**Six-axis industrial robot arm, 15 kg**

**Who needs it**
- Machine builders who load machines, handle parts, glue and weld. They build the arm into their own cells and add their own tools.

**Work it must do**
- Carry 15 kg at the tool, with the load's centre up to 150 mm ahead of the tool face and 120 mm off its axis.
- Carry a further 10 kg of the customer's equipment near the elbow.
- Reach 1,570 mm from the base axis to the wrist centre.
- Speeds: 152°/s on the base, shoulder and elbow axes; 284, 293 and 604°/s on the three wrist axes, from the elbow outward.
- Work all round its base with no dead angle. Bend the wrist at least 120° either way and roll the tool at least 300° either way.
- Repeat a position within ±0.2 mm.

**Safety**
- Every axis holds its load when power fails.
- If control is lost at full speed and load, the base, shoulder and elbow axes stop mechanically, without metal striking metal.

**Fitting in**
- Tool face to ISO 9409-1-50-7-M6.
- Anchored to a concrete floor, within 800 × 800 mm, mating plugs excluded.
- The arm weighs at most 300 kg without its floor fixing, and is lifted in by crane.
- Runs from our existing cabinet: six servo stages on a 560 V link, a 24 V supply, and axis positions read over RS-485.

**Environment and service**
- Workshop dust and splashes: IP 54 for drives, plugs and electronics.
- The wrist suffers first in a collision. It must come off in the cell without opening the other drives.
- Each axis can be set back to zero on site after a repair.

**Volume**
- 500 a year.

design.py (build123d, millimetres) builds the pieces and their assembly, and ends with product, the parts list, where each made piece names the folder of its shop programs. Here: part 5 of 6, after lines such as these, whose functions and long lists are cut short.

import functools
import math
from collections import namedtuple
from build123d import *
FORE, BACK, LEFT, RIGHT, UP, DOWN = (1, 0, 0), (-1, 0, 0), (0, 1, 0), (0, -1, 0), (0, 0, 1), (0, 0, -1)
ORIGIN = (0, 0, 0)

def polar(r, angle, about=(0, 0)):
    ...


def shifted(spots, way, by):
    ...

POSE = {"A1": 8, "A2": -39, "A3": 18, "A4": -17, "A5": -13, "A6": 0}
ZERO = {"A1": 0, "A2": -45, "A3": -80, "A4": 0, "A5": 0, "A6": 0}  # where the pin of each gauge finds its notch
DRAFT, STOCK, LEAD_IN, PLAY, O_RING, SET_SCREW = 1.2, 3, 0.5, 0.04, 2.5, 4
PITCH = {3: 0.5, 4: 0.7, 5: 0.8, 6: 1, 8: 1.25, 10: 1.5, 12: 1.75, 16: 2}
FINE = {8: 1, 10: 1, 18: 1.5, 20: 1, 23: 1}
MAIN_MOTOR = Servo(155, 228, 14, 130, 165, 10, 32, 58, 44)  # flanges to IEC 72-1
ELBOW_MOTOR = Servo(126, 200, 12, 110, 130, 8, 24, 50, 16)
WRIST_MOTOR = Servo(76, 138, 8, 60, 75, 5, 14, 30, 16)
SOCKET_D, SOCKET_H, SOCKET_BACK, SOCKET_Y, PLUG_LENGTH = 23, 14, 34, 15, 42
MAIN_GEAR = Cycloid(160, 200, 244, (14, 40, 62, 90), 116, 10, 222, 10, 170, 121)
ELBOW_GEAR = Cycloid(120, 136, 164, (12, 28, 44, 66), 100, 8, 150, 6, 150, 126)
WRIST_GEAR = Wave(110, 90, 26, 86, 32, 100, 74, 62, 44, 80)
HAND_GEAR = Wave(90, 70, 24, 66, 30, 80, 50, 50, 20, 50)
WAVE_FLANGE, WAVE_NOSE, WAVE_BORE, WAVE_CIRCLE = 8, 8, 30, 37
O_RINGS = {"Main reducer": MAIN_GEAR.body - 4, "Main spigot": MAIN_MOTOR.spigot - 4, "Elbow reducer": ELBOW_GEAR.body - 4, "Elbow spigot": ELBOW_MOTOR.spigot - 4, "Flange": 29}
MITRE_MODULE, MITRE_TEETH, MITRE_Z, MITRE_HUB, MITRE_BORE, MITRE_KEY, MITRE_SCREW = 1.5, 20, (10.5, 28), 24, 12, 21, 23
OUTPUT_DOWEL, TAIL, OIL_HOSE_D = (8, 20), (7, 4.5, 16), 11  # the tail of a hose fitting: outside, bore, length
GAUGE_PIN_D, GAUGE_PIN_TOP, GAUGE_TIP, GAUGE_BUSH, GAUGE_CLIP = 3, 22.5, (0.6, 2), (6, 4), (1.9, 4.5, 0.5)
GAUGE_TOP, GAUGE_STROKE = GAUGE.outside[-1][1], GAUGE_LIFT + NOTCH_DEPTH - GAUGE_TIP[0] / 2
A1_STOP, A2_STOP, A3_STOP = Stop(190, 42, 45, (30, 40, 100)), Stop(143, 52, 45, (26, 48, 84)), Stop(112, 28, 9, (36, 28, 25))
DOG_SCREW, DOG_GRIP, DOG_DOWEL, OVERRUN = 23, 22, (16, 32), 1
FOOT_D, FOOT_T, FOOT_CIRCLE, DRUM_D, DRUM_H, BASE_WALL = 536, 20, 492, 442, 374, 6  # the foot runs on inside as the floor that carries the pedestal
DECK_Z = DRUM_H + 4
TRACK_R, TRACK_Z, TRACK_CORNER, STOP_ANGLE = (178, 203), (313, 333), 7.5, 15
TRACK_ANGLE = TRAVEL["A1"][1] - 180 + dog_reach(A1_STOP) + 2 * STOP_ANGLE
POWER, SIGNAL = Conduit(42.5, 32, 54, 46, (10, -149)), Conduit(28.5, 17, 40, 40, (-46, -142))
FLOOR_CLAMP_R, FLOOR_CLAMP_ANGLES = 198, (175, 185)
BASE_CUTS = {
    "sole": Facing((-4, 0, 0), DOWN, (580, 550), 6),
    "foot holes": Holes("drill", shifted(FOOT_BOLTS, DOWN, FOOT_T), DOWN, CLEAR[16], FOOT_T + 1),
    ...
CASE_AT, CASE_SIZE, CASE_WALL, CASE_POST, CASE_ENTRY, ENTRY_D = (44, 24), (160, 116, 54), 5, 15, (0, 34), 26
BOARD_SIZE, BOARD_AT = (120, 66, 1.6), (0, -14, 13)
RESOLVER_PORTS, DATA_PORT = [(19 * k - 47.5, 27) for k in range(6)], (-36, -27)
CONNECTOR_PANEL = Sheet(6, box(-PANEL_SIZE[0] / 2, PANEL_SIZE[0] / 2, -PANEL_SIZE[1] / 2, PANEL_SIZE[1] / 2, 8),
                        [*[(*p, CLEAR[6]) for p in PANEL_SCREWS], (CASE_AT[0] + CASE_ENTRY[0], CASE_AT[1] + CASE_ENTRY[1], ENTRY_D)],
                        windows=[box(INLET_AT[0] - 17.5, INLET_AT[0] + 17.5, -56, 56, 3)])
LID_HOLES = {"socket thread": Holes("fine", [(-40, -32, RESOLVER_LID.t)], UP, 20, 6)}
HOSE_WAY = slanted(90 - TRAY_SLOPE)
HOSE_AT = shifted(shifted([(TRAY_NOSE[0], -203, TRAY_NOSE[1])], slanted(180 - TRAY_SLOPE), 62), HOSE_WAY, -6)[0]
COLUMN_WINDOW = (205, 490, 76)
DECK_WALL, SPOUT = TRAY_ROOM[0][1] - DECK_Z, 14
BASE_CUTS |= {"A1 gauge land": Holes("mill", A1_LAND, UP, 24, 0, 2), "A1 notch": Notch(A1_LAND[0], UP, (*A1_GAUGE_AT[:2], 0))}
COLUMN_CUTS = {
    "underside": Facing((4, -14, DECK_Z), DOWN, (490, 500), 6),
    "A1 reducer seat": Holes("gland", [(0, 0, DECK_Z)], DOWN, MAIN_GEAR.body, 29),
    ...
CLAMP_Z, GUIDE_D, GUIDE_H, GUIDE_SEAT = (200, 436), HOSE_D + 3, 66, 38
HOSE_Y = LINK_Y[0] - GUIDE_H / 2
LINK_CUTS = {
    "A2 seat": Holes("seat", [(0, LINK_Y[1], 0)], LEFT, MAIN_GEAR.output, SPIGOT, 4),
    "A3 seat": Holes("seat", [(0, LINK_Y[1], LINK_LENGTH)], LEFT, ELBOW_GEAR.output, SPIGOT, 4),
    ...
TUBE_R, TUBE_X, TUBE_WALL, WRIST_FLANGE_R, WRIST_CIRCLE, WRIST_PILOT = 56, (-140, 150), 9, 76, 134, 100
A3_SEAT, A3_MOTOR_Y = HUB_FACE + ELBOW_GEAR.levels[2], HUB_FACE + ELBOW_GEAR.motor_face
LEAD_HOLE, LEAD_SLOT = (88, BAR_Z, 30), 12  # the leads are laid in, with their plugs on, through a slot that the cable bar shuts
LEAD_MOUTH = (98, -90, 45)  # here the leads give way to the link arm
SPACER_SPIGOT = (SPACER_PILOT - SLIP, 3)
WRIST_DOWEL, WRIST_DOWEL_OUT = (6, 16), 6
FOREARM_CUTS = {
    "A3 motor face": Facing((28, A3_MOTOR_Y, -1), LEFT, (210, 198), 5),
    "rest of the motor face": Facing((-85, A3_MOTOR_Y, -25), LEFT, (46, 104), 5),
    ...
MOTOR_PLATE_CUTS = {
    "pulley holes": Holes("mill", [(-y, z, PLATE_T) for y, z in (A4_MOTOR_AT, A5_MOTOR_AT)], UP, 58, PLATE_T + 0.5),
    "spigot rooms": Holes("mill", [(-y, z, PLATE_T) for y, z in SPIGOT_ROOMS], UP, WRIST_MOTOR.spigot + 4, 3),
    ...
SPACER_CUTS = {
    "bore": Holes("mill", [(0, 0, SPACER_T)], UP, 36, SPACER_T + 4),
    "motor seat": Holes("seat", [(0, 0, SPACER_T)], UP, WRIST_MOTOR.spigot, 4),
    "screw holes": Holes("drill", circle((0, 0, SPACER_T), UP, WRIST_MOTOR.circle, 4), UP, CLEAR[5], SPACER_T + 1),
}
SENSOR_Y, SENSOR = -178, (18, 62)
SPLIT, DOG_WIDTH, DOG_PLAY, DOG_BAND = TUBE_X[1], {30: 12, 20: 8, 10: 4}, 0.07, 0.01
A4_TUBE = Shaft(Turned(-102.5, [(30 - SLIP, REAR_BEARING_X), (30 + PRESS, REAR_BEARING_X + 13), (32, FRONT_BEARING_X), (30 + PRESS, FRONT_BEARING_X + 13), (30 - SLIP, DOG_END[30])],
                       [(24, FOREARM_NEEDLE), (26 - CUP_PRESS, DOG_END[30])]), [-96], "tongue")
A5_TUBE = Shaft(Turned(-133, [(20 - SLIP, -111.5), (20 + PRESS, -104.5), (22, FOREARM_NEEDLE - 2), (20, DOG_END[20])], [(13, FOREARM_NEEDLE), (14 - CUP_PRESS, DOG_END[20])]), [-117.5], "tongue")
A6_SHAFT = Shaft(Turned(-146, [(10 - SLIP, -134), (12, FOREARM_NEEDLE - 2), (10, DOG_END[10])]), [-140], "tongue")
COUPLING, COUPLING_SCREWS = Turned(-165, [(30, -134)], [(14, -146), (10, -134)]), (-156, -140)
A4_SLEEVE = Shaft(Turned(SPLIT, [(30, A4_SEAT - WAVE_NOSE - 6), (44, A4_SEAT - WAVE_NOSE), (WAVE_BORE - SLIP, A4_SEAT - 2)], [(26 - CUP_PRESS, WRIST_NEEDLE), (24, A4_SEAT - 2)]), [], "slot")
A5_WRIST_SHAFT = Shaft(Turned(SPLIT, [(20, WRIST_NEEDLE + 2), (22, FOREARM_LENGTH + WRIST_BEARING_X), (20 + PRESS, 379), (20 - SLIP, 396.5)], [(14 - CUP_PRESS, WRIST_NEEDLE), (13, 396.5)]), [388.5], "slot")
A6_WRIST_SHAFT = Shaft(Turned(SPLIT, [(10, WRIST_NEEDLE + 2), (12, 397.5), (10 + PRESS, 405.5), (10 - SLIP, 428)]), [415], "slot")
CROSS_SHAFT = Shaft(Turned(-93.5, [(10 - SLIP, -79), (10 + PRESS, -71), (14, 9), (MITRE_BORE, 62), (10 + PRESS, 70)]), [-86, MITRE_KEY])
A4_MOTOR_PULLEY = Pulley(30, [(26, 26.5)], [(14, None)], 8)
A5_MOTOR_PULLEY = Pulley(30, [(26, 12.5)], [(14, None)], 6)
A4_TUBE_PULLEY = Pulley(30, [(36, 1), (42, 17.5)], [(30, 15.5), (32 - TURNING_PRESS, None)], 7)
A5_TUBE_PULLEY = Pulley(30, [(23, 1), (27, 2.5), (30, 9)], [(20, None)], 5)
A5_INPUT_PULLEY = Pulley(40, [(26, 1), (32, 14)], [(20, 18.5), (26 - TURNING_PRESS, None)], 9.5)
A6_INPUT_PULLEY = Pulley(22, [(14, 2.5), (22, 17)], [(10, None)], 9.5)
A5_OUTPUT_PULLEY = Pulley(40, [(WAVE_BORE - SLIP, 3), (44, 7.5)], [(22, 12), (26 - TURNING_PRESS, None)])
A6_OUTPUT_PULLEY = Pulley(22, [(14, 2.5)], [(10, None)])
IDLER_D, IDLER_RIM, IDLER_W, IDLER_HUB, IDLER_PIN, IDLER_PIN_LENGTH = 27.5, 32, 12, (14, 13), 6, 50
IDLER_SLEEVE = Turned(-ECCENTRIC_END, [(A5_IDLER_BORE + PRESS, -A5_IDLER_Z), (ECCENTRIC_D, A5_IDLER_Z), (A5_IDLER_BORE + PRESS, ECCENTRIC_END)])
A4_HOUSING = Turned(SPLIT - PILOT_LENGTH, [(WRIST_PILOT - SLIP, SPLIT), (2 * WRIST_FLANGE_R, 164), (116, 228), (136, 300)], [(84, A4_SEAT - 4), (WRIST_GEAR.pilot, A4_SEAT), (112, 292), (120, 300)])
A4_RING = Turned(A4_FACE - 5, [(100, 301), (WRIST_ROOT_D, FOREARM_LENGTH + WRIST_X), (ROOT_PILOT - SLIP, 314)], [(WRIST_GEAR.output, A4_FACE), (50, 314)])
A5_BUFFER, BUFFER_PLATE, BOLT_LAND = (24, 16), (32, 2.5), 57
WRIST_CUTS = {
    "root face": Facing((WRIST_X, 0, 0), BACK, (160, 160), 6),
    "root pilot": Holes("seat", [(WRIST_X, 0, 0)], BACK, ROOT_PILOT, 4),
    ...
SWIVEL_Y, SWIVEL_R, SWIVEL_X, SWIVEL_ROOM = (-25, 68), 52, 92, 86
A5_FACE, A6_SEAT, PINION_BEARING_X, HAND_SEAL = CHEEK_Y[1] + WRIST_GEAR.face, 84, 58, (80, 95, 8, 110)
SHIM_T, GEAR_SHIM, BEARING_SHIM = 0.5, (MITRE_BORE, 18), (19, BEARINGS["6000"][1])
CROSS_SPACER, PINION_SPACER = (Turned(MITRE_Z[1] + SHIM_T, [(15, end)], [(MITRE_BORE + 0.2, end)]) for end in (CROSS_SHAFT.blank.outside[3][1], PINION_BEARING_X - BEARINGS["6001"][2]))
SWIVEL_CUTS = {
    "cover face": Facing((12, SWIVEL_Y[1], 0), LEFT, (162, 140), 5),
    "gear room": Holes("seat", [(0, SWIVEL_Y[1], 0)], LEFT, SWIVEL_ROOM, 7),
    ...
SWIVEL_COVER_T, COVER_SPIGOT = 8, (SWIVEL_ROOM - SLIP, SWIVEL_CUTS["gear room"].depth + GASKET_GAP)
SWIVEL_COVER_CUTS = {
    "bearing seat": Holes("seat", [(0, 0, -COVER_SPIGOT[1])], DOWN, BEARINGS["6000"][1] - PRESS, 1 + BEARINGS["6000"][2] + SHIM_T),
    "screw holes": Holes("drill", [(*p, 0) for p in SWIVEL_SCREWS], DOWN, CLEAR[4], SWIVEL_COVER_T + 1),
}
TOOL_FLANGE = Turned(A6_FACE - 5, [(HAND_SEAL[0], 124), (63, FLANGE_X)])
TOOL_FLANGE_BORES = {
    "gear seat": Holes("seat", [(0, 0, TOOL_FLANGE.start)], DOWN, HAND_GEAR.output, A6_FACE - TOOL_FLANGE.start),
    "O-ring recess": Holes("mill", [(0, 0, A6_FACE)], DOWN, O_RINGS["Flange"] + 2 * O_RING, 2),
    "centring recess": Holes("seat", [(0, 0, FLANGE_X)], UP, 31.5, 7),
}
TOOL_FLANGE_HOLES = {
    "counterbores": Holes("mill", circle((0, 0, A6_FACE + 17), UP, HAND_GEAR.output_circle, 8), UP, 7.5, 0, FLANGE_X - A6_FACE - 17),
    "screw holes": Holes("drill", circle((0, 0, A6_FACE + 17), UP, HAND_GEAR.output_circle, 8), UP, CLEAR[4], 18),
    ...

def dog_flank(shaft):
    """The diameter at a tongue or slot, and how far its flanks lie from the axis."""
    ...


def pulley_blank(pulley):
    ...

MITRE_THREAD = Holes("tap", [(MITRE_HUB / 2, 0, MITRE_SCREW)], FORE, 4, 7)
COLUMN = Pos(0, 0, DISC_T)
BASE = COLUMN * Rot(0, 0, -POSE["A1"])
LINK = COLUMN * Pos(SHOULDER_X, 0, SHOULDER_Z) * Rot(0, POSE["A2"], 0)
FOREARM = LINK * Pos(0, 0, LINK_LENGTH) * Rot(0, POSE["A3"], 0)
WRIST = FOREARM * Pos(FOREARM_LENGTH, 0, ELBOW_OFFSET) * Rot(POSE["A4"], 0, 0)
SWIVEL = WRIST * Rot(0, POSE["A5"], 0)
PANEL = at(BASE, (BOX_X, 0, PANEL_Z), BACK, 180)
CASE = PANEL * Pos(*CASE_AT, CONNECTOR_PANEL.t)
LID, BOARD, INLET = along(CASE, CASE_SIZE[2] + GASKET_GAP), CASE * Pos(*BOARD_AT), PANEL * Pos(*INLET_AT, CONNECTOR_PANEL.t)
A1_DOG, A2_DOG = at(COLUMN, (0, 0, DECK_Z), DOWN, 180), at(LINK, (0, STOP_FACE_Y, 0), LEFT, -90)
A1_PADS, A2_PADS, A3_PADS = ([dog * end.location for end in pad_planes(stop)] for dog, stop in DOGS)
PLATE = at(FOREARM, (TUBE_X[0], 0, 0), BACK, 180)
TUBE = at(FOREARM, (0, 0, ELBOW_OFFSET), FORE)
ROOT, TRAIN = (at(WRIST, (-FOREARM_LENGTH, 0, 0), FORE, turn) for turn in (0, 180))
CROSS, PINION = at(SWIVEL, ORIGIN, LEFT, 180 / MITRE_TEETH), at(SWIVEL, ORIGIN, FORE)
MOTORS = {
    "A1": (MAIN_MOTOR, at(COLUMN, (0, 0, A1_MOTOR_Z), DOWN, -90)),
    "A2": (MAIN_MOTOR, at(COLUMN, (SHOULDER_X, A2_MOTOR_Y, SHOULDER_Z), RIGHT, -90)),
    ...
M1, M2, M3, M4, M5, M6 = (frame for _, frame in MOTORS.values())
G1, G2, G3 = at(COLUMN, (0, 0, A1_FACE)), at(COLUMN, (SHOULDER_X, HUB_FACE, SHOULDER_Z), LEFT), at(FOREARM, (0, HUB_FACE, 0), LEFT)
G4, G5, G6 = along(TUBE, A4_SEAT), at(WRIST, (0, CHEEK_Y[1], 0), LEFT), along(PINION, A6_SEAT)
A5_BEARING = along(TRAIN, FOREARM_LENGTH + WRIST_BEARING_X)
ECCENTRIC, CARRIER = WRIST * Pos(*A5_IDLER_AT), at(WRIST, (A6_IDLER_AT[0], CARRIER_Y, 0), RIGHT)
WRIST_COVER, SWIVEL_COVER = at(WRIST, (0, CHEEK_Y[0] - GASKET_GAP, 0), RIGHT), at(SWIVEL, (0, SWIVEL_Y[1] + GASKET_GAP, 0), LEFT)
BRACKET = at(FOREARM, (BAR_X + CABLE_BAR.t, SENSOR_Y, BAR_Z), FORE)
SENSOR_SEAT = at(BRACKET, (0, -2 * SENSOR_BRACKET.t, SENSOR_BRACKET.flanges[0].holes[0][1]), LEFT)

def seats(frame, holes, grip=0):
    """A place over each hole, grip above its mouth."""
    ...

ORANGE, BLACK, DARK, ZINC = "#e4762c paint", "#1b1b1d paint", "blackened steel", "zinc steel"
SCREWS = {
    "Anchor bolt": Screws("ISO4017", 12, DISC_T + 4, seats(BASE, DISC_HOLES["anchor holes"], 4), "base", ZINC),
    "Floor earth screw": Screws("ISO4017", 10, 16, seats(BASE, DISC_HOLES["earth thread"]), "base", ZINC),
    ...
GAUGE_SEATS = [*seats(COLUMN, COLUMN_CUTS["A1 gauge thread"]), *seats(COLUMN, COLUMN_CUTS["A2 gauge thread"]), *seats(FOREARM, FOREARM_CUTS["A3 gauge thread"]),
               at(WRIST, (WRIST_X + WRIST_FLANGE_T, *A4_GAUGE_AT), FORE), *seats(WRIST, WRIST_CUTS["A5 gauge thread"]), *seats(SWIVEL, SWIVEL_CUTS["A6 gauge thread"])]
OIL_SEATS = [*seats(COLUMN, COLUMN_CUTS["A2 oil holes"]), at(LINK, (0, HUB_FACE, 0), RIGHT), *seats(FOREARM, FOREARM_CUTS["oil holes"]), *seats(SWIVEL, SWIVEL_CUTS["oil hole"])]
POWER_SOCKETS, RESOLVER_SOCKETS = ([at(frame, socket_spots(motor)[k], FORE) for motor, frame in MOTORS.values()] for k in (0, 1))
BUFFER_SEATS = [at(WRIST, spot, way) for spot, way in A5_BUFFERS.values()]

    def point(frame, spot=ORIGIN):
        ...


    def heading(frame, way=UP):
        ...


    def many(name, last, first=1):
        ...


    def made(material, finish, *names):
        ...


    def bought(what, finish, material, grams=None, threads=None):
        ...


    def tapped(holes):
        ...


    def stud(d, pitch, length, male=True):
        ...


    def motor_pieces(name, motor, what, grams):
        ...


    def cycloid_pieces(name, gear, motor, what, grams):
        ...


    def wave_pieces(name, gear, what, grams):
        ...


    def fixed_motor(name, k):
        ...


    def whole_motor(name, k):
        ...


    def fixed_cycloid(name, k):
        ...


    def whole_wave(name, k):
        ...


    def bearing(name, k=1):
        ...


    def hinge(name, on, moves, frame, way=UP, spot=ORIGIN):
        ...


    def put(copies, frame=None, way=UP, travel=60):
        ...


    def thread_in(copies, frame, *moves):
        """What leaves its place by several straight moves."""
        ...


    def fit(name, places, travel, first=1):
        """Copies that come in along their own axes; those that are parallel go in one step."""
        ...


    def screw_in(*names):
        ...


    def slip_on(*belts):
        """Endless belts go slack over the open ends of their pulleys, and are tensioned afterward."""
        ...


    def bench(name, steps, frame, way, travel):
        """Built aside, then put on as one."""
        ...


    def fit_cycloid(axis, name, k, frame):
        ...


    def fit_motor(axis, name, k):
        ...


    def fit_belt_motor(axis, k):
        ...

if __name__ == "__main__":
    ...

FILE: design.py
    def fit_dog(dog, k, frame, pad, places, pad_screw):
        steps = [put(dog), put(f"Dog dowel-{k}", frame, DOWN), *fit(pad, places, 20), *screw_in(pad_screw)]
        return bench(f"A{k} dog", steps, frame, UP, 40)

    def fit_gauge(k):
        seat = GAUGE_SEATS[k - 1]
        pin = bench(f"A{k} gauge pin", [put(GAUGES[k - 1].pin), put(f"Gauge clip-{k}", seat, BACK, 6)], seat, UP, 70)
        return bench(f"A{k} gauge", [put(f"Gauge cartridge-{k}"), put(f"Gauge spring-{k}", seat), *pin, put(f"Gauge bush-{k}", seat), put(f"Gauge cap-{k}", seat)], seat, UP, 45)

    def route(body, frame, *stations):
        return [[body, point(frame, spot), heading(frame, way)] for spot, way in stations]

    def beside(stations, radius, angle):
        """One lead of a bundle that follows the stations."""
        lead, across = [], None
        for body, spot, way in stations:
            way = Vector(way)
            across = (across - way * across.dot(way)).normalized() if across else Plane(ORIGIN, z_dir=way).x_dir
            lead.append([body, list(Vector(spot) + across.rotate(Axis(ORIGIN, way), angle) * radius), list(way)])
        return lead

    # In the base the leads run in two greased conduits, side by side. From its clamp each lies along the floor, turns up and back on a radius of 128 or 121,
    # and rises to the column. The bend rolls round at nearly half the pace of A1, and the upper run lasts to the end of its travel
    def round_base(r, angle, z, slope=0):
        onward, rise = polar(1, slope)
        return (*polar(r, angle), z), (*polar(onward, angle + 90), rise)

    def rolling_loop(conduit, clamp_z, lower, upper, bend):
        """lower and upper: the (radius, height) of its two runs. bend: the angle at which it leaves the floor."""
        r = math.dist(lower, upper) / 2
        stations = [round_base(FLOOR_CLAMP_R, a, clamp_z) for a in (FLOOR_CLAMP_ANGLES[0] - 4, FLOOR_CLAMP_ANGLES[1] - 3, FLOOR_CLAMP_ANGLES[1] + 3)]
        stations.append(round_base((FLOOR_CLAMP_R + 3 * lower[0]) / 4, bend - 150, (2 * clamp_z + lower[1]) / 3, -4))
        stations += [round_base(lower[0], a, lower[1]) for a in range(bend - 105, bend, 35)]
        for slope in range(0, 181, 45):
            run, rise = polar(r, slope - 90, (0, r))
            radius, z = (a + (b - a) * rise / (2 * r) for a, b in zip(lower, upper))
            stations.append(round_base(radius, bend + math.degrees(run / radius), z, slope))
        stations += [round_base(upper[0], bend - a, upper[1], 180) for a in (35, 70)]
        return route("base", BASE, *stations) + route("column", COLUMN, *[((*conduit.at, DECK_Z + z), UP) for z in (6, DECK_WALL + SPOUT - 1, DECK_WALL + 2 * SPOUT)])

    power_loop = rolling_loop(POWER, FOOT_T + POWER.clamp / 2, (193, 42), (150, 295), 390)
    signal_loop = rolling_loop(SIGNAL, FOOT_T + POWER.clamp + SIGNAL.clamp / 2, (155, 54), (111, 292), 385)
    # The diameters of the leads round each bundle; the earth lead lies in the middle of the one, the tool lead in that of the other.
    POWER_LEADS = {"A1": 10, "A3": 8, "column spare": 9, "A4": 8, "A2": 10, "A5": 8, "forearm spare": 9, "A6": 8}
    SIGNAL_LEADS = {**dict.fromkeys(MOTORS, 5), "sensor": 4}

    def through_base(name, ring=POWER_LEADS, conduit=POWER, loop=power_loop):
        sizes = list(ring.values())
        angle = 360 * (sum(sizes[:list(ring).index(name)]) + ring[name] / 2) / sum(sizes)
        return beside(loop, (conduit.bundle - ring[name]) / 2, angle)

    def signal_through_base(name):
        return through_base(name, SIGNAL_LEADS, SIGNAL, signal_loop)

    riser = route("column", COLUMN, ((62, -158, 468), (1, -0.1, -0.1)))
    neck = route("column", COLUMN, ((105, -148, 432), (1, 0.5, -0.3)), ((148, -92, 425), LEFT), ((170, -30, 445), (0.5, 1, 0.7)), ((COLUMN_WINDOW[0], 60, COLUMN_WINDOW[1]), LEFT))
    hose = [*route("column", COLUMN, (shifted([HOSE_AT], HOSE_WAY, -6)[0], HOSE_WAY), (shifted([HOSE_AT], HOSE_WAY, 8)[0], HOSE_WAY), ((216, -212, 548), (0.66, -0.05, 0.75)), ((262, HOSE_Y, 645), (0.12, 0, 1))),
            *route("link arm", LINK, ((8, HOSE_Y, 80), (0.2, 0, 1)), *[((0, HOSE_Y, z), UP) for z in (CLAMP_Z[0] - 10, CLAMP_Z[1] + 10)], ((-5, HOSE_Y, 495), (-0.18, 0, 1)), ((-50, HOSE_Y, 640), (-0.28, 0, 1)))]
    elbow = route("forearm", FOREARM, ((-22, -226, 52), (1, 0, 0.7)), ((50, -214, 58), (1, 0.25, -0.15)), ((94, -165, 48), LEFT),
                  *[((LEAD_HOLE[0], y, LEAD_HOLE[1]), LEFT) for y in (LEAD_MOUTH[1] - 8, A3_MOTOR_Y + 8)])
    flank = route("forearm", FOREARM, ((62, 78, 92), (-0.7, 0.3, 0.6)), ((-50, 84, 108), (-1, 0.2, 0)), ((-140, 112, 105), (-1, 0.4, 0)))
    last_bends = {
        "A1": route("column", COLUMN, ((130, 170, 560), (-0.6, 0.4, 0.6)), ((40, 215, 645), (-0.6, 0, 0.8))),
        "A2": route("column", COLUMN, ((250, 175, 455), (0.5, 1, 0))),
        "A3": route("forearm", FOREARM, ((100, 90, 5), (0, 0.4, -1)), ((85, 140, -115), (-0.4, 0.4, -1)), ((40, 180, -160), (-1, 0.5, 0))),
        "A4": route("forearm", FOREARM, ((-195, 110, 20), (-0.2, -0.3, -1)), ((-235, 15, -70), (-0.3, -1, 0))),
        "A5": route("forearm", FOREARM, ((-210, 178, 82), (-1, 0.1, -0.3))),
        "A6": route("forearm", FOREARM, ((-235, 142, 140), (-1, 0, 0.3))),
    }

    data_socket = route("base", seats(LID, LID_HOLES["socket thread"])[0], ((0, 0, -9), DOWN))
    spare_plugs = [route(body, frame, (spot, way), (shifted([spot], way, 80)[0], way))
                   for body, frame, spot, way in (("column", COLUMN, (352, 198, 440), (0.87, 0.5, 0)), ("forearm", FOREARM, (42, 70, -296), (-0.62, 0, -0.78)))]

    def inlet(k):
        return route("base", INLET, ((14 * (k % 2) - 7, 10 * k - 45, -16), DOWN))

    def leads(k, axis):
        """The power and brake lead of an axis from the motor connector, and its resolver lead from the board."""
        main = k < 2
        trunk = riser + (neck if main else hose + elbow + flank * (k > 2))
        ends = [route(trunk[-1][0], socket, ((0, 0, PLUG_LENGTH), DOWN)) for socket in (POWER_SOCKETS[k], RESOLVER_SOCKETS[k])]
        entry = (CASE_ENTRY[0] + 6 * (k // 2 - 1), CASE_ENTRY[1] + 6 * (k % 2))
        board = route("base", BOARD, ((*RESOLVER_PORTS[k], BOARD_SIZE[2]), UP)) + route("base", CASE, ((*entry, 16), DOWN), ((*entry, -25), DOWN)) + route("base", BASE, ((-190, 70, 145 + 5 * k), (0, 0.3, -1)))
        return [{"d": POWER_LEADS[axis], "finish": "black rubber", "through": inlet(k) + through_base(axis) + beside(trunk + last_bends[axis], 17 if main else 8.5, 90 * k) + ends[0]},
                {"d": SIGNAL_LEADS[axis], "finish": "grey rubber", "through": board + signal_through_base(axis) + beside(trunk + last_bends[axis], 17 if main else 9.5, 90 * k + 45) + ends[1]}]

    def oil_hose(body, nipple, way, fitting, shank_length):
        ends = route(body, nipple, ((0, 0, TAIL[2] + 5), UP)), route(body, fitting, ((0, 0, -shank_length - TAIL[2]), UP))
        return {"d": OIL_HOSE_D, "finish": "black rubber", "through": ends[0] + way + ends[1]}

    sensor_lead = (data_socket + route("base", CASE, ((-28, 0, 34), LEFT), *[((CASE_ENTRY[0], CASE_ENTRY[1] - 7, z), DOWN) for z in (14, -25)]) + route("base", BASE, ((-196, 66, 140), (0, 0.3, -1)))
                   + signal_through_base("sensor") + beside(riser + hose + elbow[:1], 17, 250)
                   + route("forearm", FOREARM, ((50, -232, 78), (1, 0.1, 0.1)), ((92, -218, 100), (0.5, 0.3, 1))) + route("forearm", SENSOR_SEAT, ((0, 0, SENSOR[1] / 2), DOWN)))
    tool_lead = (inlet(8) + signal_loop + beside(riser + hose + elbow, 10, 290)
                 + route("forearm", FOREARM, ((112, 104, -20), (0, 1, -0.7)), ((120, 234, -63), (0, 1, -0.15))))
    earth_lead = (route("base", SCREWS["Base earth screw"].places[0], ((0, 0, 3), UP)) + route("base", BASE, ((-252, 10, 72), LEFT), ((-226, 52, 66), FORE)) + power_loop + beside(riser + neck, 17, 215)
                  + route("column", COLUMN, ((110, 160, 420), (-1, 0.3, -0.2)), ((-110, 165, 410), (-1, -0.6, 0))) + route("column", SCREWS["Column earth screw"].places[0], ((0, 0, 6), DOWN)))

    Gauge = namedtuple("Gauge", "axis body pin land")
    GAUGES = [Gauge("A1", "column", "Gauge pin-1", "Base-1"), Gauge("A2", "column", "Gauge pin-2", "Shoulder dog-1"), Gauge("A3", "forearm", "Long gauge pin-1", "Link arm-1"),
              Gauge("A4", "wrist", "Gauge pin-3", "A4 housing-1"), Gauge("A5", "wrist", "Gauge pin-4", "Swivel housing-1"), Gauge("A6", "swivel", "Long gauge pin-2", "Tool flange-1")]
    THREADS = {
        "Gauge cartridge": stud(8, FINE[8], 8), "Column": tapped(COLUMN_CUTS["A1 gauge thread"]) + tapped(COLUMN_CUTS["A2 gauge thread"]),
        "Forearm": tapped(FOREARM_CUTS["A3 gauge thread"]), "Wrist body": tapped(WRIST_CUTS["A4 gauge thread"]) + tapped(WRIST_CUTS["A5 gauge thread"]),
        "Swivel housing": tapped(SWIVEL_CUTS["A6 gauge thread"]),
    }
    GROMMETS = [("Harness grommet-1", "Conduit band-1", "Harness band-1"), ("Signal harness grommet-1", "Signal conduit band-1", "Signal harness band-1")]
    BODIES = {
        "base": ["Floor disc-1", "Base-1", "Main reducer output-1", *many("Track pad", 2)],
        "sliding stop": ["Sliding stop-1"],
        "column": ["Column-1", "Stop dog-1", "Tray cover-1", "Hose flange-1", "Breather-1", "Magnetic oil plug-1", *[c for sleeve_parts in GROMMETS for c in sleeve_parts], "Window grommet-1",
                   "Hose nipple-2", "Dog dowel-1", *[c for k in (1, 2) for c in fixed_cycloid("Main", k) + fixed_motor("Main", k)],
                   *[c for name in ("Oil plug", "Stop pad", "Main reducer O-ring", "Main spigot O-ring", "Power plug", "Signal plug") for c in many(name, 2)]],
        "A1 rotor": ["Main motor rotor-1", "Main reducer input gear-1"],
        "A2 rotor": ["Main motor rotor-2", "Main reducer input gear-2"],
        "link arm": ["Link arm-1", "Main reducer output-2", "Elbow reducer output-1", "Cable cover-1", "Rating plate-1", *[c for name in ("Core cap", "Hose guide", "Rivet") for c in many(name, 2)],
                     "Shoulder dog-1", "Dog dowel-2", *many("Shoulder pad", 2), "Elbow dog-1", *many("Buffer", 2), "Oil plug-3", *many("Output dowel", 3, 2), *many("A2 output washer", 12), *many("A3 output washer", 12)],
        "forearm": ["Forearm-1", *fixed_cycloid("Elbow", 1), *fixed_motor("Elbow", 1), "Elbow reducer O-ring-1", "Elbow spigot O-ring-1", *many("Oil plug", 5, 4),
                    "Motor guard-1", "Cable bar-1", "Sensor bracket-1", "Proximity sensor-1", "Sensor nut-1", "Motor plate-1", "Motor spacer-1", *many("Dowel", 2), *many("Motor belt", 2),
                    *[c for k in (1, 2, 3) for c in fixed_motor("Wrist", k)], *many("Power plug", 6, 3), *many("Signal plug", 6, 3), *many("Tube bearing outer", 2),
                    "Wrist dowel-1", "A4 housing-1", "Wrist gear case-1", "A4 seal-1", "Rear retainer-1", *many("Window cap", 2)],
        "A3 rotor": ["Elbow motor rotor-1", "Elbow reducer input gear-1"],
        "A4 rotor": ["Wrist motor rotor-1", "A4 motor pulley-1"],
        "A5 rotor": ["Wrist motor rotor-2", "A5 motor pulley-1"],
        "A4 shaft": ["A4 tube-1", "A4 tube pulley-1", *many("Tube bearing inner", 2), "Pulley bearing outer-1", "Snap ring-1", *many("Large needle bearing", 2), "A4 sleeve-1", "Wrist gear wave generator-1", "Pulley key-1"],
        "A5 shaft": ["A5 wrist shaft-1", "Wrist bearing inner-1", "A5 input pulley-1", "Shaft bearing outer-1", *many("Small needle bearing", 2), "A5 tube-1", "A5 tube pulley-1", "Pulley bearing inner-1",
                     *many("Pulley key", 3, 2), "Large pulley flange-1"],
        "A6 shaft": ["A6 shaft-1", "Wrist motor rotor-3", "Coupling-1", "A6 wrist shaft-1", "Shaft bearing inner-1", "A6 input pulley-1", *many("Pulley key", 5, 4), "Small pulley flange-1"],
        "wrist": ["Wrist body-1", "A4 ring-1", "Wrist gear flexspline-1", "Wrist gear case-2", "Wrist bearing outer-1", "Wrist retainer-1", "Idler sleeve-1", "Idler carrier-1", "A5 belt-1", "A6 belt-1",
                  "Wrist gasket-1", "Wrist cover-1", "Sight cap-1", "A5 idler nut-1", "A6 idler pin-1", *[c for name in ("Carrier washer", "A5 idler", "A6 idler", "Wrist buffer") for c in many(name, 2)]],
        "A5 input": ["Wrist gear wave generator-2", "A5 output pulley-1", "Shaft bearing outer-2", "Large pulley flange-2"],
        "cross shaft": ["Cross shaft-1", "A6 output pulley-1", "Bevel gear-1", *many("Shaft bearing inner", 3, 2), "Pulley key-6", "Gear key-1", "Gear shim-1", "Cross spacer-1", "Small pulley flange-2"],
        "swivel": ["Swivel housing-1", "Wrist gear flexspline-2", "Swivel gasket-1", "Swivel cover-1", "Shaft bearing outer-3", "Pinion bearing outer-1", "Hand gear case-1", "A6 seal-1", "Oil plug-6",
                   "Bearing shim-1", "Pinion retainer-1"],
        "A6 input": ["Hand gear wave generator-1", "Bevel gear-2", "Pinion bearing inner-1", "Gear key-2", "Gear shim-2", "Pinion spacer-1"],
        "flange": ["Tool flange-1", "Hand gear flexspline-1", "Flange O-ring-1"],
    }
    for k, gauge in enumerate(GAUGES, 1):
        BODIES[gauge.body] += [f"Gauge {part}-{k}" for part in ("cartridge", "spring", "bush", "cap")]
        BODIES[f"{gauge.axis} gauge pin"] = [gauge.pin, f"Gauge clip-{k}"]
    # Seals, dowels and idler pins are sold oversize and drawn at their nominal size
    PRESSED = {
        "Main reducer output-1": ["Output dowel-1"], "Main reducer output-2": ["Output dowel-2"], "Elbow reducer output-1": ["Output dowel-3"],
        "Stop dog-1": ["Dog dowel-1"], "Shoulder dog-1": ["Dog dowel-2"],
        **{f"Gauge cartridge-{k}": [f"Gauge bush-{k}", f"Gauge cap-{k}"] for k in range(1, 7)},
        "Forearm-1": [*many("Tube bearing outer", 2), *many("Dowel", 2), "Wrist dowel-1"],
        "A4 tube-1": [*many("Tube bearing inner", 2), "Large needle bearing-1"], "A4 tube pulley-1": ["Pulley bearing outer-1"], "A4 sleeve-1": ["Large needle bearing-2"],
        "A5 tube-1": ["Pulley bearing inner-1", "Small needle bearing-1"], "A5 wrist shaft-1": ["Wrist bearing inner-1", "Small needle bearing-2"],
        "A5 input pulley-1": ["Shaft bearing outer-1"], "A6 wrist shaft-1": ["Shaft bearing inner-1"], "A5 output pulley-1": ["Shaft bearing outer-2"],
        "Cross shaft-1": many("Shaft bearing inner", 3, 2), "Swivel cover-1": ["Shaft bearing outer-3"], "A4 housing-1": ["A4 seal-1"],
        "Wrist body-1": ["Wrist bearing outer-1"], "Idler sleeve-1": many("A5 idler", 2), "Idler carrier-1": ["A6 idler pin-1"], "A6 idler pin-1": many("A6 idler", 2),
        "Swivel housing-1": ["Pinion bearing outer-1", "A6 seal-1"], "Hand gear wave generator-1": ["Pinion bearing inner-1"],
    }

    # A motor's seat is finished in one clamping with its reducer's: the input gear rides on the motor shaft.
    POSITIONS = dict.fromkeys(("A1 motor seat", "A2 reducer seat", "A2 motor seat", "A3 motor seat", "motor seat", "gear room", "bearing seat", "A6 gear seat"), 0.05)

    def bored_fits(cuts):
        return [{"at": shifted([spot], cut.way, -2.5)[0], "d": cut.d, "size": "JS6" if "bearing" in title else "H7", **({"position": POSITIONS[title]} if title in POSITIONS else {})}
                for title, cut in cuts.items() if getattr(cut, "kind", "") in ("seat", "gland", "ream") for spot in cut.spots]

    def faces(band, *spots):
        return [{"at": spot, "place": band} for spot in spots]

    def flanks(shaft):
        """Of a tongue or slot."""
        d, half = dog_flank(shaft)
        return faces(DOG_BAND, *[(round(math.sqrt((d / 2 - 1) ** 2 - half ** 2), 1), s * half, SPLIT + 5) for s in (-1, 1)])

    def spigot_fit(d, height):
        return [{"at": [-d / 2, 0, -height / 2], "d": d, "size": "js7"}]

    def turned_fits(blank, outside, inside=()):
        """One class, or none, for each step; js and JS lie about the size as drawn."""
        return [{"at": [-d / 2, 0, (start + end) / 2], "d": d, "size": size} for steps, sizes in ((blank.outside, outside), (blank.inside, inside))
                for start, (d, end), size in zip([blank.start, *[z for _, z in steps]], steps, sizes) if size]

    FITS = {
        **{name: bored_fits(cuts) for name, cuts in (("Base", BASE_CUTS), ("Column", COLUMN_CUTS), ("Link arm", LINK_CUTS), ("Forearm", FOREARM_CUTS), ("Wrist body", WRIST_CUTS),
                                                     ("Swivel housing", SWIVEL_CUTS), ("Swivel cover", SWIVEL_COVER_CUTS), ("Motor plate", MOTOR_PLATE_CUTS), ("Motor spacer", SPACER_CUTS))},
        "A4 tube": turned_fits(A4_TUBE.blank, ["js7", "js5", None, "js5"], [None, "JS6"]),
        "A5 tube": turned_fits(A5_TUBE.blank, ["js7", "js5", None, "h5"], [None, "JS6"]),
        "A6 shaft": turned_fits(A6_SHAFT.blank, ["js7", None, "h5"]),
        "A4 sleeve": turned_fits(A4_SLEEVE.blank, [None, None, "js7"], ["JS6"]),
        "A5 wrist shaft": turned_fits(A5_WRIST_SHAFT.blank, ["h5", None, "js5", "js7"], ["JS6"]),
        "A6 wrist shaft": turned_fits(A6_WRIST_SHAFT.blank, ["h5", None, "js5", "js7"]),
        "Cross shaft": turned_fits(CROSS_SHAFT.blank, ["js7", "js5", None, "h6", "js5"]),
        "Idler sleeve": turned_fits(IDLER_SLEEVE, ["js5", None, "js5"]),
        "Coupling": turned_fits(COUPLING, [], ["H7", "H7"]),
        **{f"{name} pulley": turned_fits(pulley_blank(pulley), [], ["H7", "JS6"])
           for name, pulley in (("A4 motor", A4_MOTOR_PULLEY), ("A5 motor", A5_MOTOR_PULLEY), ("A4 tube", A4_TUBE_PULLEY), ("A5 tube", A5_TUBE_PULLEY),
                                ("A5 input", A5_INPUT_PULLEY), ("A6 input", A6_INPUT_PULLEY), ("A6 output", A6_OUTPUT_PULLEY))},
        "A5 output pulley": turned_fits(pulley_blank(A5_OUTPUT_PULLEY), ["js7"], [None, "JS6"]),
        "A4 housing": turned_fits(A4_HOUSING, ["js7"], [None, "H7", None, "H8"]),
        "A4 ring": turned_fits(A4_RING, ["h9", None, "js7"], ["H7"]),
        "Tool flange": turned_fits(TOOL_FLANGE, ["h9", "h8"]) + bored_fits(TOOL_FLANGE_BORES | TOOL_FLANGE_HOLES),
    }
    for name, shaft in (("A4 tube", A4_TUBE), ("A5 tube", A5_TUBE), ("A6 shaft", A6_SHAFT), ("A4 sleeve", A4_SLEEVE), ("A5 wrist shaft", A5_WRIST_SHAFT), ("A6 wrist shaft", A6_WRIST_SHAFT)):
        FITS[name] += flanks(shaft)
    FITS["Motor spacer"] += spigot_fit(*SPACER_SPIGOT)
    FITS["A4 housing"] += faces(PLAY / 2, *[(s * (WRIST_DOWEL[0] + PLAY) / 2, WRIST_CIRCLE / 2, SPLIT + 3) for s in (-1, 1)])
    # The lengths that place the mitre gears stay within what the shims make good.
    FITS["Swivel cover"] += spigot_fit(*COVER_SPIGOT) + faces(0.05, (11, 0, SWIVEL_COVER_CUTS["bearing seat"].depth - COVER_SPIGOT[1]))
    FITS["Swivel housing"] += faces(0.05, (0.8 - SWIVEL_ROOM / 2, SWIVEL_Y[1] - SWIVEL_CUTS["gear room"].depth, 0), (PINION_SPACER.outside[0][1], 12.5, 0), (PINION_BEARING_X, 20, 0))
    FITS["Cross shaft"] += faces(0.05, (-5.3, 0, CROSS_SHAFT.blank.outside[3][1]))
    FITS["A5 output pulley"] += faces(0.05, (12, 0, A5_OUTPUT_PULLEY.bores[0][1]))
    FITS |= {name: faces(0.05, (6.8, 0, spacer.outside[0][1])) for name, spacer in (("Cross spacer", CROSS_SPACER), ("Pinion spacer", PINION_SPACER))}
    # A point on the face that a piece seats on, and one on its register.
    DATUMS = {
        "Column": [(0, MAIN_GEAR.case_circle / 2, DECK_Z), (0, MAIN_GEAR.body / 2, DECK_Z + 10)],
        "Forearm": [(0, A3_SEAT, ELBOW_GEAR.case_circle / 2), (0, A3_SEAT + 10, ELBOW_GEAR.body / 2)],
        "A4 housing": [(WRIST_CIRCLE / 2, 0, SPLIT), (A4_HOUSING.outside[0][0] / 2, 0, SPLIT - 5)],
        "Swivel housing": [(0, A5_FACE, WRIST_GEAR.output_circle / 2), (0, A5_FACE - 1, WRIST_GEAR.output / 2)],
        "Swivel cover": [(30, 0, -COVER_SPIGOT[1]), (COVER_SPIGOT[0] / 2, 0, -2)],
        "Motor spacer": [(32, 0, 0), (SPACER_SPIGOT[0] / 2, 0, -1)],
        "Cross shaft": [(-5.3, 0, CROSS_SHAFT.blank.outside[1][1]), (-MITRE_BORE / 2, 0, MITRE_KEY)],
        "A5 output pulley": [(WAVE_CIRCLE / 2, 0, A5_OUTPUT_PULLEY.hub[0][1]), (A5_OUTPUT_PULLEY.hub[0][0] / 2, 0, 2)],
        "Cross spacer": [(6.8, 0, CROSS_SPACER.start)],
        "Pinion spacer": [(6.8, 0, PINION_SPACER.start)],
    }

    waist_steps = [
        put("Base-1"), put(many("Track pad", 2), BASE), *screw_in("Track pad screw"), put("Sliding stop-1", BASE), thread_in(["Harness clamp-1", "Conduit clamp-1"], BASE, (UP, 60), (BACK, 140)),
        thread_in(["Signal harness clamp-1", "Signal conduit clamp-1"], BASE, (UP, 10), (BACK, 140)), thread_in(many("Harness clamp screw", 4), BASE, (UP, 110), (BACK, 140)),
        *bench("column", [put("Column-1"), *fit_cycloid("A1", "Main", 1, G1), put("Hose nipple-1", COLUMN, DOWN), *fit_dog("Stop dog-1", 1, A1_DOG, "Stop pad", A1_PADS, "Pad screw"), *screw_in("Dog screw"),
                          put("Hose nipple-2", COLUMN, RIGHT, 160), put("Window grommet-1", COLUMN, LEFT)], COLUMN, UP, 120),
        put(many("A1 output washer", 12), BASE, DOWN, 320), *screw_in("A1 output screw"),
        *[thread_in([copy], COLUMN, (UP, 28), (RIGHT, 140)) for sleeve_parts in GROMMETS for copy in sleeve_parts]]
    panel_steps = [
        put("Connector panel-1"), put("Drain valve-1", PANEL), put("Motor connector-1", PANEL), put("Resolver box-1", PANEL), *screw_in("Inlet screw", "Box screw", "Base earth screw"),
        put("Entry grommet-1", PANEL), put("Resolver board-1", PANEL), *screw_in("Board screw"), put("Lid gasket-1", PANEL),
        *bench("lid", [put("Resolver lid-1"), put("Data socket-1", PANEL), put("Socket nut-1", PANEL, DOWN)], PANEL, UP, 60), *screw_in("Lid screw")]
    link_steps = [
        put("Link arm-1"), put(many("Core cap", 2), LINK, LEFT), put(many("Hose guide", 2), LINK, RIGHT),
        *bench("A3 dog", [put("Elbow dog-1"), *fit("Buffer", A3_PADS, 20), *screw_in("Buffer screw")], LINK, LEFT, 60),
        *fit_dog("Shoulder dog-1", 2, A2_DOG, "Shoulder pad", A2_PADS, "Shoulder pad screw"), *screw_in("Shoulder dog screw", "Elbow dog screw", "Clamp screw")]
    forearm_steps = [
        put("Forearm-1"), *fit_cycloid("A3", "Elbow", 1, G3), put(bearing("Tube", 2), TRAIN), put(many("Dowel", 2), PLATE), put("Wrist dowel-1", TUBE),
        *bench("A4 tube", [put("A4 tube-1"), put("Large needle bearing-1", TRAIN), put(bearing("Tube"), TRAIN, DOWN), put("Pulley key-1", TRAIN, FORE)], TRAIN, DOWN, 320),
        put("Rear retainer-1", TRAIN, DOWN), *screw_in("Rear retainer screw, thread lock"), put("A4 tube pulley-1", TRAIN, DOWN), *screw_in("A4 tube set screw"),
        *bench("A5 tube", [put("A5 tube-1"), put("Small needle bearing-1", TRAIN), put(bearing("Pulley"), TRAIN, DOWN), put("Pulley key-2", TRAIN, FORE)], TRAIN, DOWN, 320),
        put("Snap ring-1", TRAIN, DOWN), *bench("A5 tube pulley", [put("A5 tube pulley-1"), *screw_in("A5 tube set screw")], TRAIN, DOWN, 60),
        *slip_on(*many("Motor belt", 2)), put("Motor plate-1", PLATE), *screw_in("Plate screw"), *fit_belt_motor("A4", 1), *fit_belt_motor("A5", 2),
        *screw_in("Wrist motor screw"), put("Motor spacer-1", PLATE),
        *bench("A6 motor", [put("A6 shaft-1"), put("Pulley key-4", TRAIN, FORE), put("Coupling-1", TRAIN, DOWN), put(whole_motor("Wrist", 3), TRAIN, DOWN), *screw_in("Coupling set screw")], TRAIN, DOWN, 350),
        *screw_in("A6 motor screw"), put("Window cap-1", FOREARM, RIGHT), put("Window cap-2", FOREARM, LEFT),
        *fit("Oil plug", OIL_SEATS[3:5], 20, 4), *fit_gauge(3), put("Motor guard-1", FOREARM, LEFT), *screw_in("Guard screw"), *fit_motor("A3", "Elbow", 1),
        put("Cable bar-1", FOREARM, RIGHT, 160), *screw_in("Bar screw, thread lock"), put("Sensor bracket-1", BRACKET), *screw_in("Bracket screw"),
        put("Proximity sensor-1", SENSOR_SEAT, DOWN), put("Sensor nut-1", SENSOR_SEAT)]
    a4_steps = [
        put("A4 housing-1"),
        *bench("A4 gear", [put(whole_wave("Wrist", 1)), put("A4 sleeve-1", TRAIN, DOWN), *screw_in("Sleeve screw"), put("Large needle bearing-2", TRAIN, DOWN)], TUBE, UP, 170),
        *screw_in("A4 case screw"), put("A4 seal-1", TUBE), put("A4 ring-1", TUBE), *screw_in("A4 output screw")]
    swivel_steps = [
        put("Swivel housing-1"), put(bearing("Pinion"), PINION, UP, 90), put("Pinion retainer-1", PINION, UP, 90), *screw_in("Pinion retainer screw, thread lock"),
        put(whole_wave("Hand", 1), PINION, UP, 130), *screw_in("A6 case screw"),
        thread_in(["Pinion spacer-1"], SWIVEL, (BACK, 42), (LEFT, 100)), thread_in(["Gear shim-2"], SWIVEL, (BACK, 20), (LEFT, 100)), put("Gear key-2", SWIVEL, LEFT, 100),
        thread_in(["Bevel gear-2"], SWIVEL, (BACK, 20), (LEFT, 100)), *screw_in("Pinion set screw"), *fit("Oil plug", OIL_SEATS[5:], 20, 6),
        put("A6 seal-1", PINION), put("Flange O-ring-1", PINION), put("Tool flange-1", PINION), *screw_in("A6 output screw", "Tool screw"), *fit_gauge(6)]
    wrist_steps = [
        put("Wrist body-1"), *fit("Wrist buffer", BUFFER_SEATS, 20), *fit_gauge(5),
        *bench("A5 wrist shaft", [put("A5 wrist shaft-1"), put(bearing("Wrist"), TRAIN), put("Pulley key-3", TRAIN, FORE)], TRAIN, DOWN, 110),
        put("Wrist retainer-1", TRAIN, DOWN, 240), *screw_in("Wrist retainer screw, thread lock"),
        {"group": "A5 input pulley", "steps": [put("A5 input pulley-1"), put(bearing("Shaft"), TRAIN), put("Large pulley flange-1", TRAIN), *screw_in("A5 input flange screw")]},
        thread_in(["@A5 input pulley"], WRIST, (FORE, 19), (RIGHT, 130)), *screw_in("A5 input set screw"),
        put("A6 wrist shaft-1", TRAIN, DOWN, 290), put("Small needle bearing-2", TRAIN, DOWN), put("Pulley key-5", TRAIN, FORE, 110),
        {"group": "A6 input pulley", "steps": [put("A6 input pulley-1"), put("Small pulley flange-1", TRAIN), *screw_in("A6 input flange screw")]},
        thread_in(["@A6 input pulley"], WRIST, (FORE, 23.5), (RIGHT, 120)), *screw_in("A6 input set screw"),
        *bench("A5 idlers", [put("Idler sleeve-1"), put("A5 idler-1", WRIST), put("A5 idler-2", WRIST, DOWN)], WRIST, RIGHT, 60),
        *screw_in("A5 idler bolt"), put("A5 idler nut-1", WRIST, DOWN),
        *bench("A6 idlers", [put("Idler carrier-1"), put("A6 idler pin-1", WRIST), put("A6 idler-1", WRIST), put("A6 idler-2", WRIST, DOWN)], WRIST, RIGHT, 60),
        put(many("Carrier washer", 2), CARRIER), *screw_in("Carrier screw"),
        put(whole_wave("Wrist", 2), G5), *screw_in("A5 case screw"), put("A5 output pulley-1", G5, DOWN), *screw_in("Pulley screw"), put(bearing("Shaft", 2), G5, DOWN),
        *bench("swivel", swivel_steps, G5, UP, 60), *screw_in("A5 output screw"),
        *bench("cross shaft", [put("Cross shaft-1"), put("Gear key-1", CROSS, FORE), put("Bevel gear-1", CROSS, UP, 70), put("Gear shim-1", CROSS), put("Cross spacer-1", CROSS), put(bearing("Shaft", 3), CROSS),
                               *screw_in("Cross gear set screw")], CROSS, UP, 180),
        put("Bearing shim-1", CROSS), put("Swivel gasket-1", CROSS), put("Swivel cover-1", CROSS), *screw_in("Swivel cover screw"),
        *slip_on("A5 belt-1"), put("Large pulley flange-2", CROSS, DOWN), *screw_in("A5 output flange screw", "Eccentric set screw"),
        thread_in(["Pulley key-6"], CROSS, (FORE, 5), (DOWN, 30)), put("A6 output pulley-1", CROSS, DOWN), *slip_on("A6 belt-1"), put("Small pulley flange-2", CROSS, DOWN), *screw_in("Cross shaft screw"),
        put("Wrist gasket-1", WRIST_COVER), put("Wrist cover-1", WRIST_COVER), *screw_in("Wrist cover screw"), put("Sight cap-1", WRIST_COVER)]

    product = {
        "name": "Six-axis industrial robot arm, 15 kg",
        "yearly": 500,
        "pieces": {
            **made("mild steel S235", "#38383b paint", "Floor disc"),
            **made("cast iron", BLACK, "Base"),
            **made("aluminium A356", ORANGE, "Column", "Link arm", "Forearm", "A4 housing", "Wrist body", "Wrist cover", "Swivel housing"),
            **made("aluminium A356", "grey paint", "Resolver box"),
            **made("aluminium 5052-H32", "grey paint", "Resolver lid"),
            **made("FR4", "green plastic", "Resolver board", "Track pad"),
            **made("rubber NBR", "black rubber", "Wrist gasket", "Swivel gasket", "Lid gasket"),
            **made("mild steel S235", BLACK, "Connector panel"),
            **made("steel DC01", ORANGE, "Tray cover", "Cable cover", "Rating plate"),
            **made("steel DC01", "#d8d8d4 paint", "Motor guard"),
            **made("steel DC01", ZINC, "Sensor bracket", "Large pulley flange", "Small pulley flange", "Rear retainer", "Wrist retainer", "Pinion retainer"),
            **made("mild steel S235", ORANGE, "Cable bar"),

            **made("aluminium 6061-T6", ORANGE, "Motor plate", "A4 ring", "Swivel cover"),
            **made("aluminium 6061-T6", "aluminium", "Motor spacer", "Idler carrier"),
            **made("free-cutting steel 11SMnPb30", "steel", "Idler sleeve"),
            **made("mild steel S235", "steel", "Cross spacer", "Pinion spacer"),
            **made("steel C45", DARK, "Sliding stop", "Stop dog", "Shoulder dog", "Elbow dog", "Coupling", "A4 motor pulley", "A5 motor pulley", "A4 tube pulley", "A5 tube pulley",
                   "A5 input pulley", "A6 input pulley", "A5 output pulley", "A6 output pulley"),
            **made("alloy steel 42CrMo4", "steel", "A4 tube", "A4 sleeve", "Cross shaft"),
            **made("stainless steel 420", "steel", "Gauge pin", "Long gauge pin"),
            **made("stainless steel 304", "steel", "Gauge spring"),
            **made("case-hardening steel 16MnCr5", "steel", "A5 tube", "A6 shaft", "A5 wrist shaft", "A6 wrist shaft"),
            **made("alloy steel 42CrMo4", ORANGE, "Tool flange"),
            **made("free-cutting steel 11SMnPb30", ORANGE, "Gauge cartridge"),
            **motor_pieces("Main", MAIN_MOTOR, "AC servo motor 155 mm, 10 N m, 3.1 kW, 3100 rpm, 400 V, with resolver, PTC thermal protector and 18 N m brake", (3600, 5600, 3300, 1300, 200)),
            **motor_pieces("Elbow", ELBOW_MOTOR, "AC servo motor 126 mm, 5 N m, 1.6 kW, 3200 rpm, 400 V, with resolver, PTC thermal protector and 10 N m brake", (2300, 3400, 1900, 800, 150)),
            **motor_pieces("Wrist", WRIST_MOTOR, "AC servo motor 76 mm, 1.3 N m, 0.7 kW, 6000 rpm, 400 V, with resolver, PTC thermal protector and 2 N m brake", (950, 640, 560, 280, 70)),
            **cycloid_pieces("Main", MAIN_GEAR, MAIN_MOTOR, "cycloidal reducer size 110, 121:1, 1080 N m, with angular-contact main bearings and lip seal", (6200, 600, 9000, 800)),
            **cycloid_pieces("Elbow", ELBOW_GEAR, ELBOW_MOTOR, "cycloidal reducer size 42, 126:1, 410 N m, with angular-contact main bearings and lip seal", (1900, 350, 3600, 600)),
            **wave_pieces("Wrist", WRIST_GEAR, "strain wave gear size 25, 80:1, hollow shaft, sealed, with crossed-roller bearing", (950, 600, 350)),
            **wave_pieces("Hand", HAND_GEAR, "strain wave gear size 20, 50:1, input shaft, with crossed-roller bearing", (700, 400, 250)),
            **{f"{name} bearing {ring}": {"bought": f"BEARING {size}"} for name, size in (("Pulley", 6804), ("Wrist", 6004), ("Shaft", 6000), ("Pinion", 6001)) for ring in ("outer", "inner")},
            **{f"Tube bearing {ring}": bought("deep-groove ball bearing 6006-2RS", "steel", "steel", g) for ring, g in (("outer", 80), ("inner", 36))},
            "Large needle bearing": bought("drawn-cup needle bearing HK2010", "steel", "steel", 12),
            "Small needle bearing": bought("drawn-cup needle bearing HK1010", "steel", "steel", 4),
            "Bevel gear": bought("stock mitre gear, module 1.5, 20 teeth, hardened, 12 bore with keyway", "steel", "case-hardening steel 16MnCr5", 50, tapped(MITRE_THREAD)),
            "Motor belt": bought("toothed belt HTD 340-5M-9", "black rubber", "rubber", 12),
            "A5 belt": bought("toothed belt HTD 735-5M-9, polyurethane with aramid cords", "grey rubber", "TPU", 26),
            "A6 belt": bought("toothed belt HTD 615-5M-9, polyurethane with aramid cords", "grey rubber", "TPU", 22),
            "A5 idler": bought("flanged toothed idler HTD 5M, 18 teeth, on sealed ball bearings, 10 bore", "steel", "steel", 40),
            "A6 idler": bought("flanged toothed idler HTD 5M, 18 teeth, on sealed ball bearings, 6 bore", "steel", "steel", 45),
            "A6 idler pin": {"bought": f"ISO2338 {IDLER_PIN}x{IDLER_PIN_LENGTH}"},
            "A5 idler nut": {"bought": f"ISO4032 M{IDLER_PIN}", "finish": ORANGE},
            "Pulley key": bought("parallel key DIN 6885 A 3 x 3 x 10", "steel", "steel C45"),
            "Gear key": bought("parallel key DIN 6885 A 4 x 4 x 12", "steel", "steel C45"),
            "Dowel": {"bought": "ISO2338 5x16"},
            "Rivet": {"bought": "RIVET 3x3.5", "finish": ORANGE},
            **{f"{name} O-ring": {"bought": f"ORING {bore}x{O_RING}", "material": "rubber NBR"} for name, bore in O_RINGS.items()},
            "A4 seal": bought("radial shaft seal 100 x 120 x 8, NBR", "black rubber", "rubber NBR", 40),
            "A6 seal": bought("radial shaft seal 80 x 95 x 8, NBR", "grey rubber", "rubber NBR", 22),
            **{name: bought("polyurethane block buffer {} x {} x {}, 95 Shore A, with {}".format(*stop.pad, fixing), "#e4762c plastic", "TPU")
               for name, stop, fixing in (("Stop pad", A1_STOP, "steel seats for two M5"), ("Shoulder pad", A2_STOP, "steel seats for two M5"), ("Buffer", A3_STOP, "a steel seat for one M4"))},
            "Dog dowel": {"bought": "ISO2338 {}x{}".format(*DOG_DOWEL)},
            "Wrist dowel": {"bought": "ISO2338 {}x{}".format(*WRIST_DOWEL)},
            "Output dowel": {"bought": "ISO2338 {}x{}".format(*OUTPUT_DOWEL)},
            **{name: {"bought": f"ISO7089 M{d}", "finish": finish}
               for name, d, finish in (("Foot washer", 16, DARK), ("A1 output washer", 10, DARK), ("A2 output washer", 10, DARK), ("A3 output washer", 8, ORANGE), ("Carrier washer", 5, DARK))},
            "Snap ring": bought("snap ring SB 32 for bores, 1.2 thick", DARK, "spring steel"),
            **{name: bought("shim ring DIN 988 {} x {}, chosen from 0.1 to 1".format(*size), "steel", "steel") for name, size in (("Gear shim", GEAR_SHIM), ("Bearing shim", BEARING_SHIM))},
            "Gauge clip": {"bought": f"DIN6799 {GAUGE_CLIP[0]}"},
            "Gauge cap": bought("push-on protective cap for a 10 stud", "#e4762c plastic", "LDPE"),
            "Gauge bush": bought("sintered bronze bush 3 x 6 x 4", "bronze", "sintered bronze"),
            "Hose nipple": bought("hose nipple M10x1 for 6 mm oil hose, with sealing ring and ear clip", "brass", "brass", threads=stud(10, FINE[10], 8)),
            "Drain valve": bought("capped oil drain valve M10x1 with hose tail", "brass", "brass", threads=stud(10, FINE[10], CONNECTOR_PANEL.t)),
            "Window cap": bought("push-in cap for a 32 hole", "black plastic", "LDPE"),
            "Wrist buffer": bought("polyurethane stop buffer {} x {}, 95 Shore A, on a {} plate with M5 stud".format(*A5_BUFFER, BUFFER_PLATE[0]), ORANGE, "TPU", 20, stud(5, PITCH[5], 7)),
            "Anchor washer": bought("large washer ISO 7094 M12", ZINC, "steel"),
            "Oil plug": bought("screw plug DIN 908 M10x1, with captive sealing ring", ORANGE, "steel", threads=stud(10, FINE[10], 8)),
            "Magnetic oil plug": bought("magnetic screw plug DIN 908 M18x1.5, with captive sealing ring", ZINC, "steel", threads=stud(18, FINE[18], 12)),
            "Breather": bought("brass breather M10x1 with hose tail", "brass", "brass", 60, stud(10, FINE[10], 8)),
            "Core cap": bought("push-in cap for a 40 hole", "black plastic", "LDPE"),
            "Sight cap": bought("push-in cap for a 22 hole", "black plastic", "LDPE"),
            "Harness grommet": bought("stepped rubber sleeve grommet for a 46 hole, slit", "black rubber", "rubber NBR"),
            "Signal harness grommet": bought("stepped rubber sleeve grommet for a 40 hole, slit", "black rubber", "rubber NBR"),
            **{name: bought(f"stainless band clamp {d + 4:.0f}, 8 wide, that opens", "steel", "steel")
               for name, d in (("Harness band", POWER.bundle), ("Conduit band", POWER.d), ("Signal harness band", SIGNAL.bundle), ("Signal conduit band", SIGNAL.d))},
            "Harness clamp": bought("split stacking cable clamp for a 33 bundle, rubber lined", "black plastic", "PA6"),
            "Signal harness clamp": bought("split stacking cable clamp for an 18 bundle, rubber lined", "black plastic", "PA6"),
            "Conduit clamp": bought("split stacking holder for corrugated conduit NW 36", "black plastic", "PA6"),
            "Signal conduit clamp": bought("split stacking holder for corrugated conduit NW 23", "black plastic", "PA6"),
            "Entry grommet": bought("rubber grommet for a 26 hole", "black rubber", "rubber NBR"),  # sealed round its leads with silicone, which is left off
            "Socket nut": bought("thin nut M20x1", "nickel", "brass", threads=stud(20, FINE[20], -4, False)),
            "Window grommet": bought("rubber grommet for a 76 hole", "black rubber", "rubber NBR"),
            "Hose flange": bought("flange holder for corrugated conduit NW 48", "grey plastic", "PA6"),
            "Hose guide": bought("split sliding guide for corrugated conduit NW 48", "black plastic", "PA6"),
            "Motor connector": bought("heavy-duty bulkhead connector size 24B, 500 V 40 A, motor and brake contacts", "grey paint", "aluminium", 330),
            "Data socket": bought("M23 panel socket, 12 poles, M20x1 thread", "nickel", "brass", 45, stud(20, FINE[20], 9)),
            "Power plug": bought("M23 keyed power plug, 6 poles, 630 V 30 A", "black plastic", "zinc", 90, stud(SOCKET_D, 1, 8, False)),
            "Signal plug": bought("M23 keyed signal plug, 12 poles", "nickel", "zinc", 80, stud(SOCKET_D, 1, 8, False)),
            "Proximity sensor": bought("inductive proximity sensor M18x1, 24 V", "light grey plastic", "brass", 70,
                                       [{"male": True, "d": SENSOR[0], "pitch": 1, "from": [0, 0, SENSOR[1] / 2], "to": ORIGIN}]),
            "Sensor nut": bought("thin nut M18x1", "nickel", "brass", threads=stud(SENSOR[0], 1, -4, False)),
            **{name: {"bought": f"{s.standard} M{s.d}x{s.length}", "finish": s.finish} for name, s in SCREWS.items()},
            "Anchor bolt": bought("concrete screw anchor M12, drawn down to the floor", ZINC, "steel"),  # the 100 mm in the concrete are left off
        },
        "bodies": {body: copies + [c for name, s in SCREWS.items() if s.body == body for c in many(name, len(s.places))] for body, copies in BODIES.items()},
        "joins": [[copy, seat, "press"] for seat, copies in PRESSED.items() for copy in copies]
                 + [[cap, seat, "snap"] for seat, caps in (("Link arm-1", many("Core cap", 2)), ("Forearm-1", many("Window cap", 2)), ("Wrist cover-1", ["Sight cap-1"]),
                                                           ("A4 tube pulley-1", ["Snap ring-1"])) for cap in caps]
                 + [[band, grommet, "clamp"] for grommet, *bands in GROMMETS for band in bands],
        "joints": [
            hinge("A1", "base", "column", G1), hinge("A2", "column", "link arm", G2), hinge("A3", "link arm", "forearm", G3),
            hinge("A4", "forearm", "wrist", G4), hinge("A5", "wrist", "swivel", CROSS), hinge("A6", "swivel", "flange", G6),
            {**hinge("sliding stop", "base", "sliding stop", BASE, UP, (0, 0, TRACK_Z[0])), "range": [STOP_ANGLE - TRACK_ANGLE, TRACK_ANGLE - STOP_ANGLE]},
            hinge("A1 rotor", "column", "A1 rotor", M1, DOWN), hinge("A2 rotor", "column", "A2 rotor", M2, DOWN), hinge("A3 rotor", "forearm", "A3 rotor", M3, DOWN),
            hinge("A4 rotor", "forearm", "A4 rotor", M4), hinge("A5 rotor", "forearm", "A5 rotor", M5), hinge("A6 shaft", "forearm", "A6 shaft", M6),
            hinge("A4 shaft", "forearm", "A4 shaft", TUBE), hinge("A5 shaft", "wrist", "A5 shaft", A5_BEARING), hinge("A5 input", "wrist", "A5 input", G5),
            hinge("cross shaft", "swivel", "cross shaft", CROSS), hinge("A6 input", "swivel", "A6 input", G6),
            *[{"name": f"{g.axis} gauge", "type": "slide", "on": g.body, "moves": f"{g.axis} gauge pin", "at": point(seat), "axis": heading(seat, DOWN), "range": [0, GAUGE_STROKE],
               "after": {g.axis: ZERO[g.axis] - POSE[g.axis]}} for g, seat in zip(GAUGES, GAUGE_SEATS)],
        ],
        "stops": [{"joint": f"{g.axis} gauge", "at": end, "between": pair}
                  for k, g in enumerate(GAUGES, 1) for end, pair in ((0, [f"Gauge clip-{k}", f"Gauge bush-{k}"]), (GAUGE_STROKE, [g.pin, g.land]))],
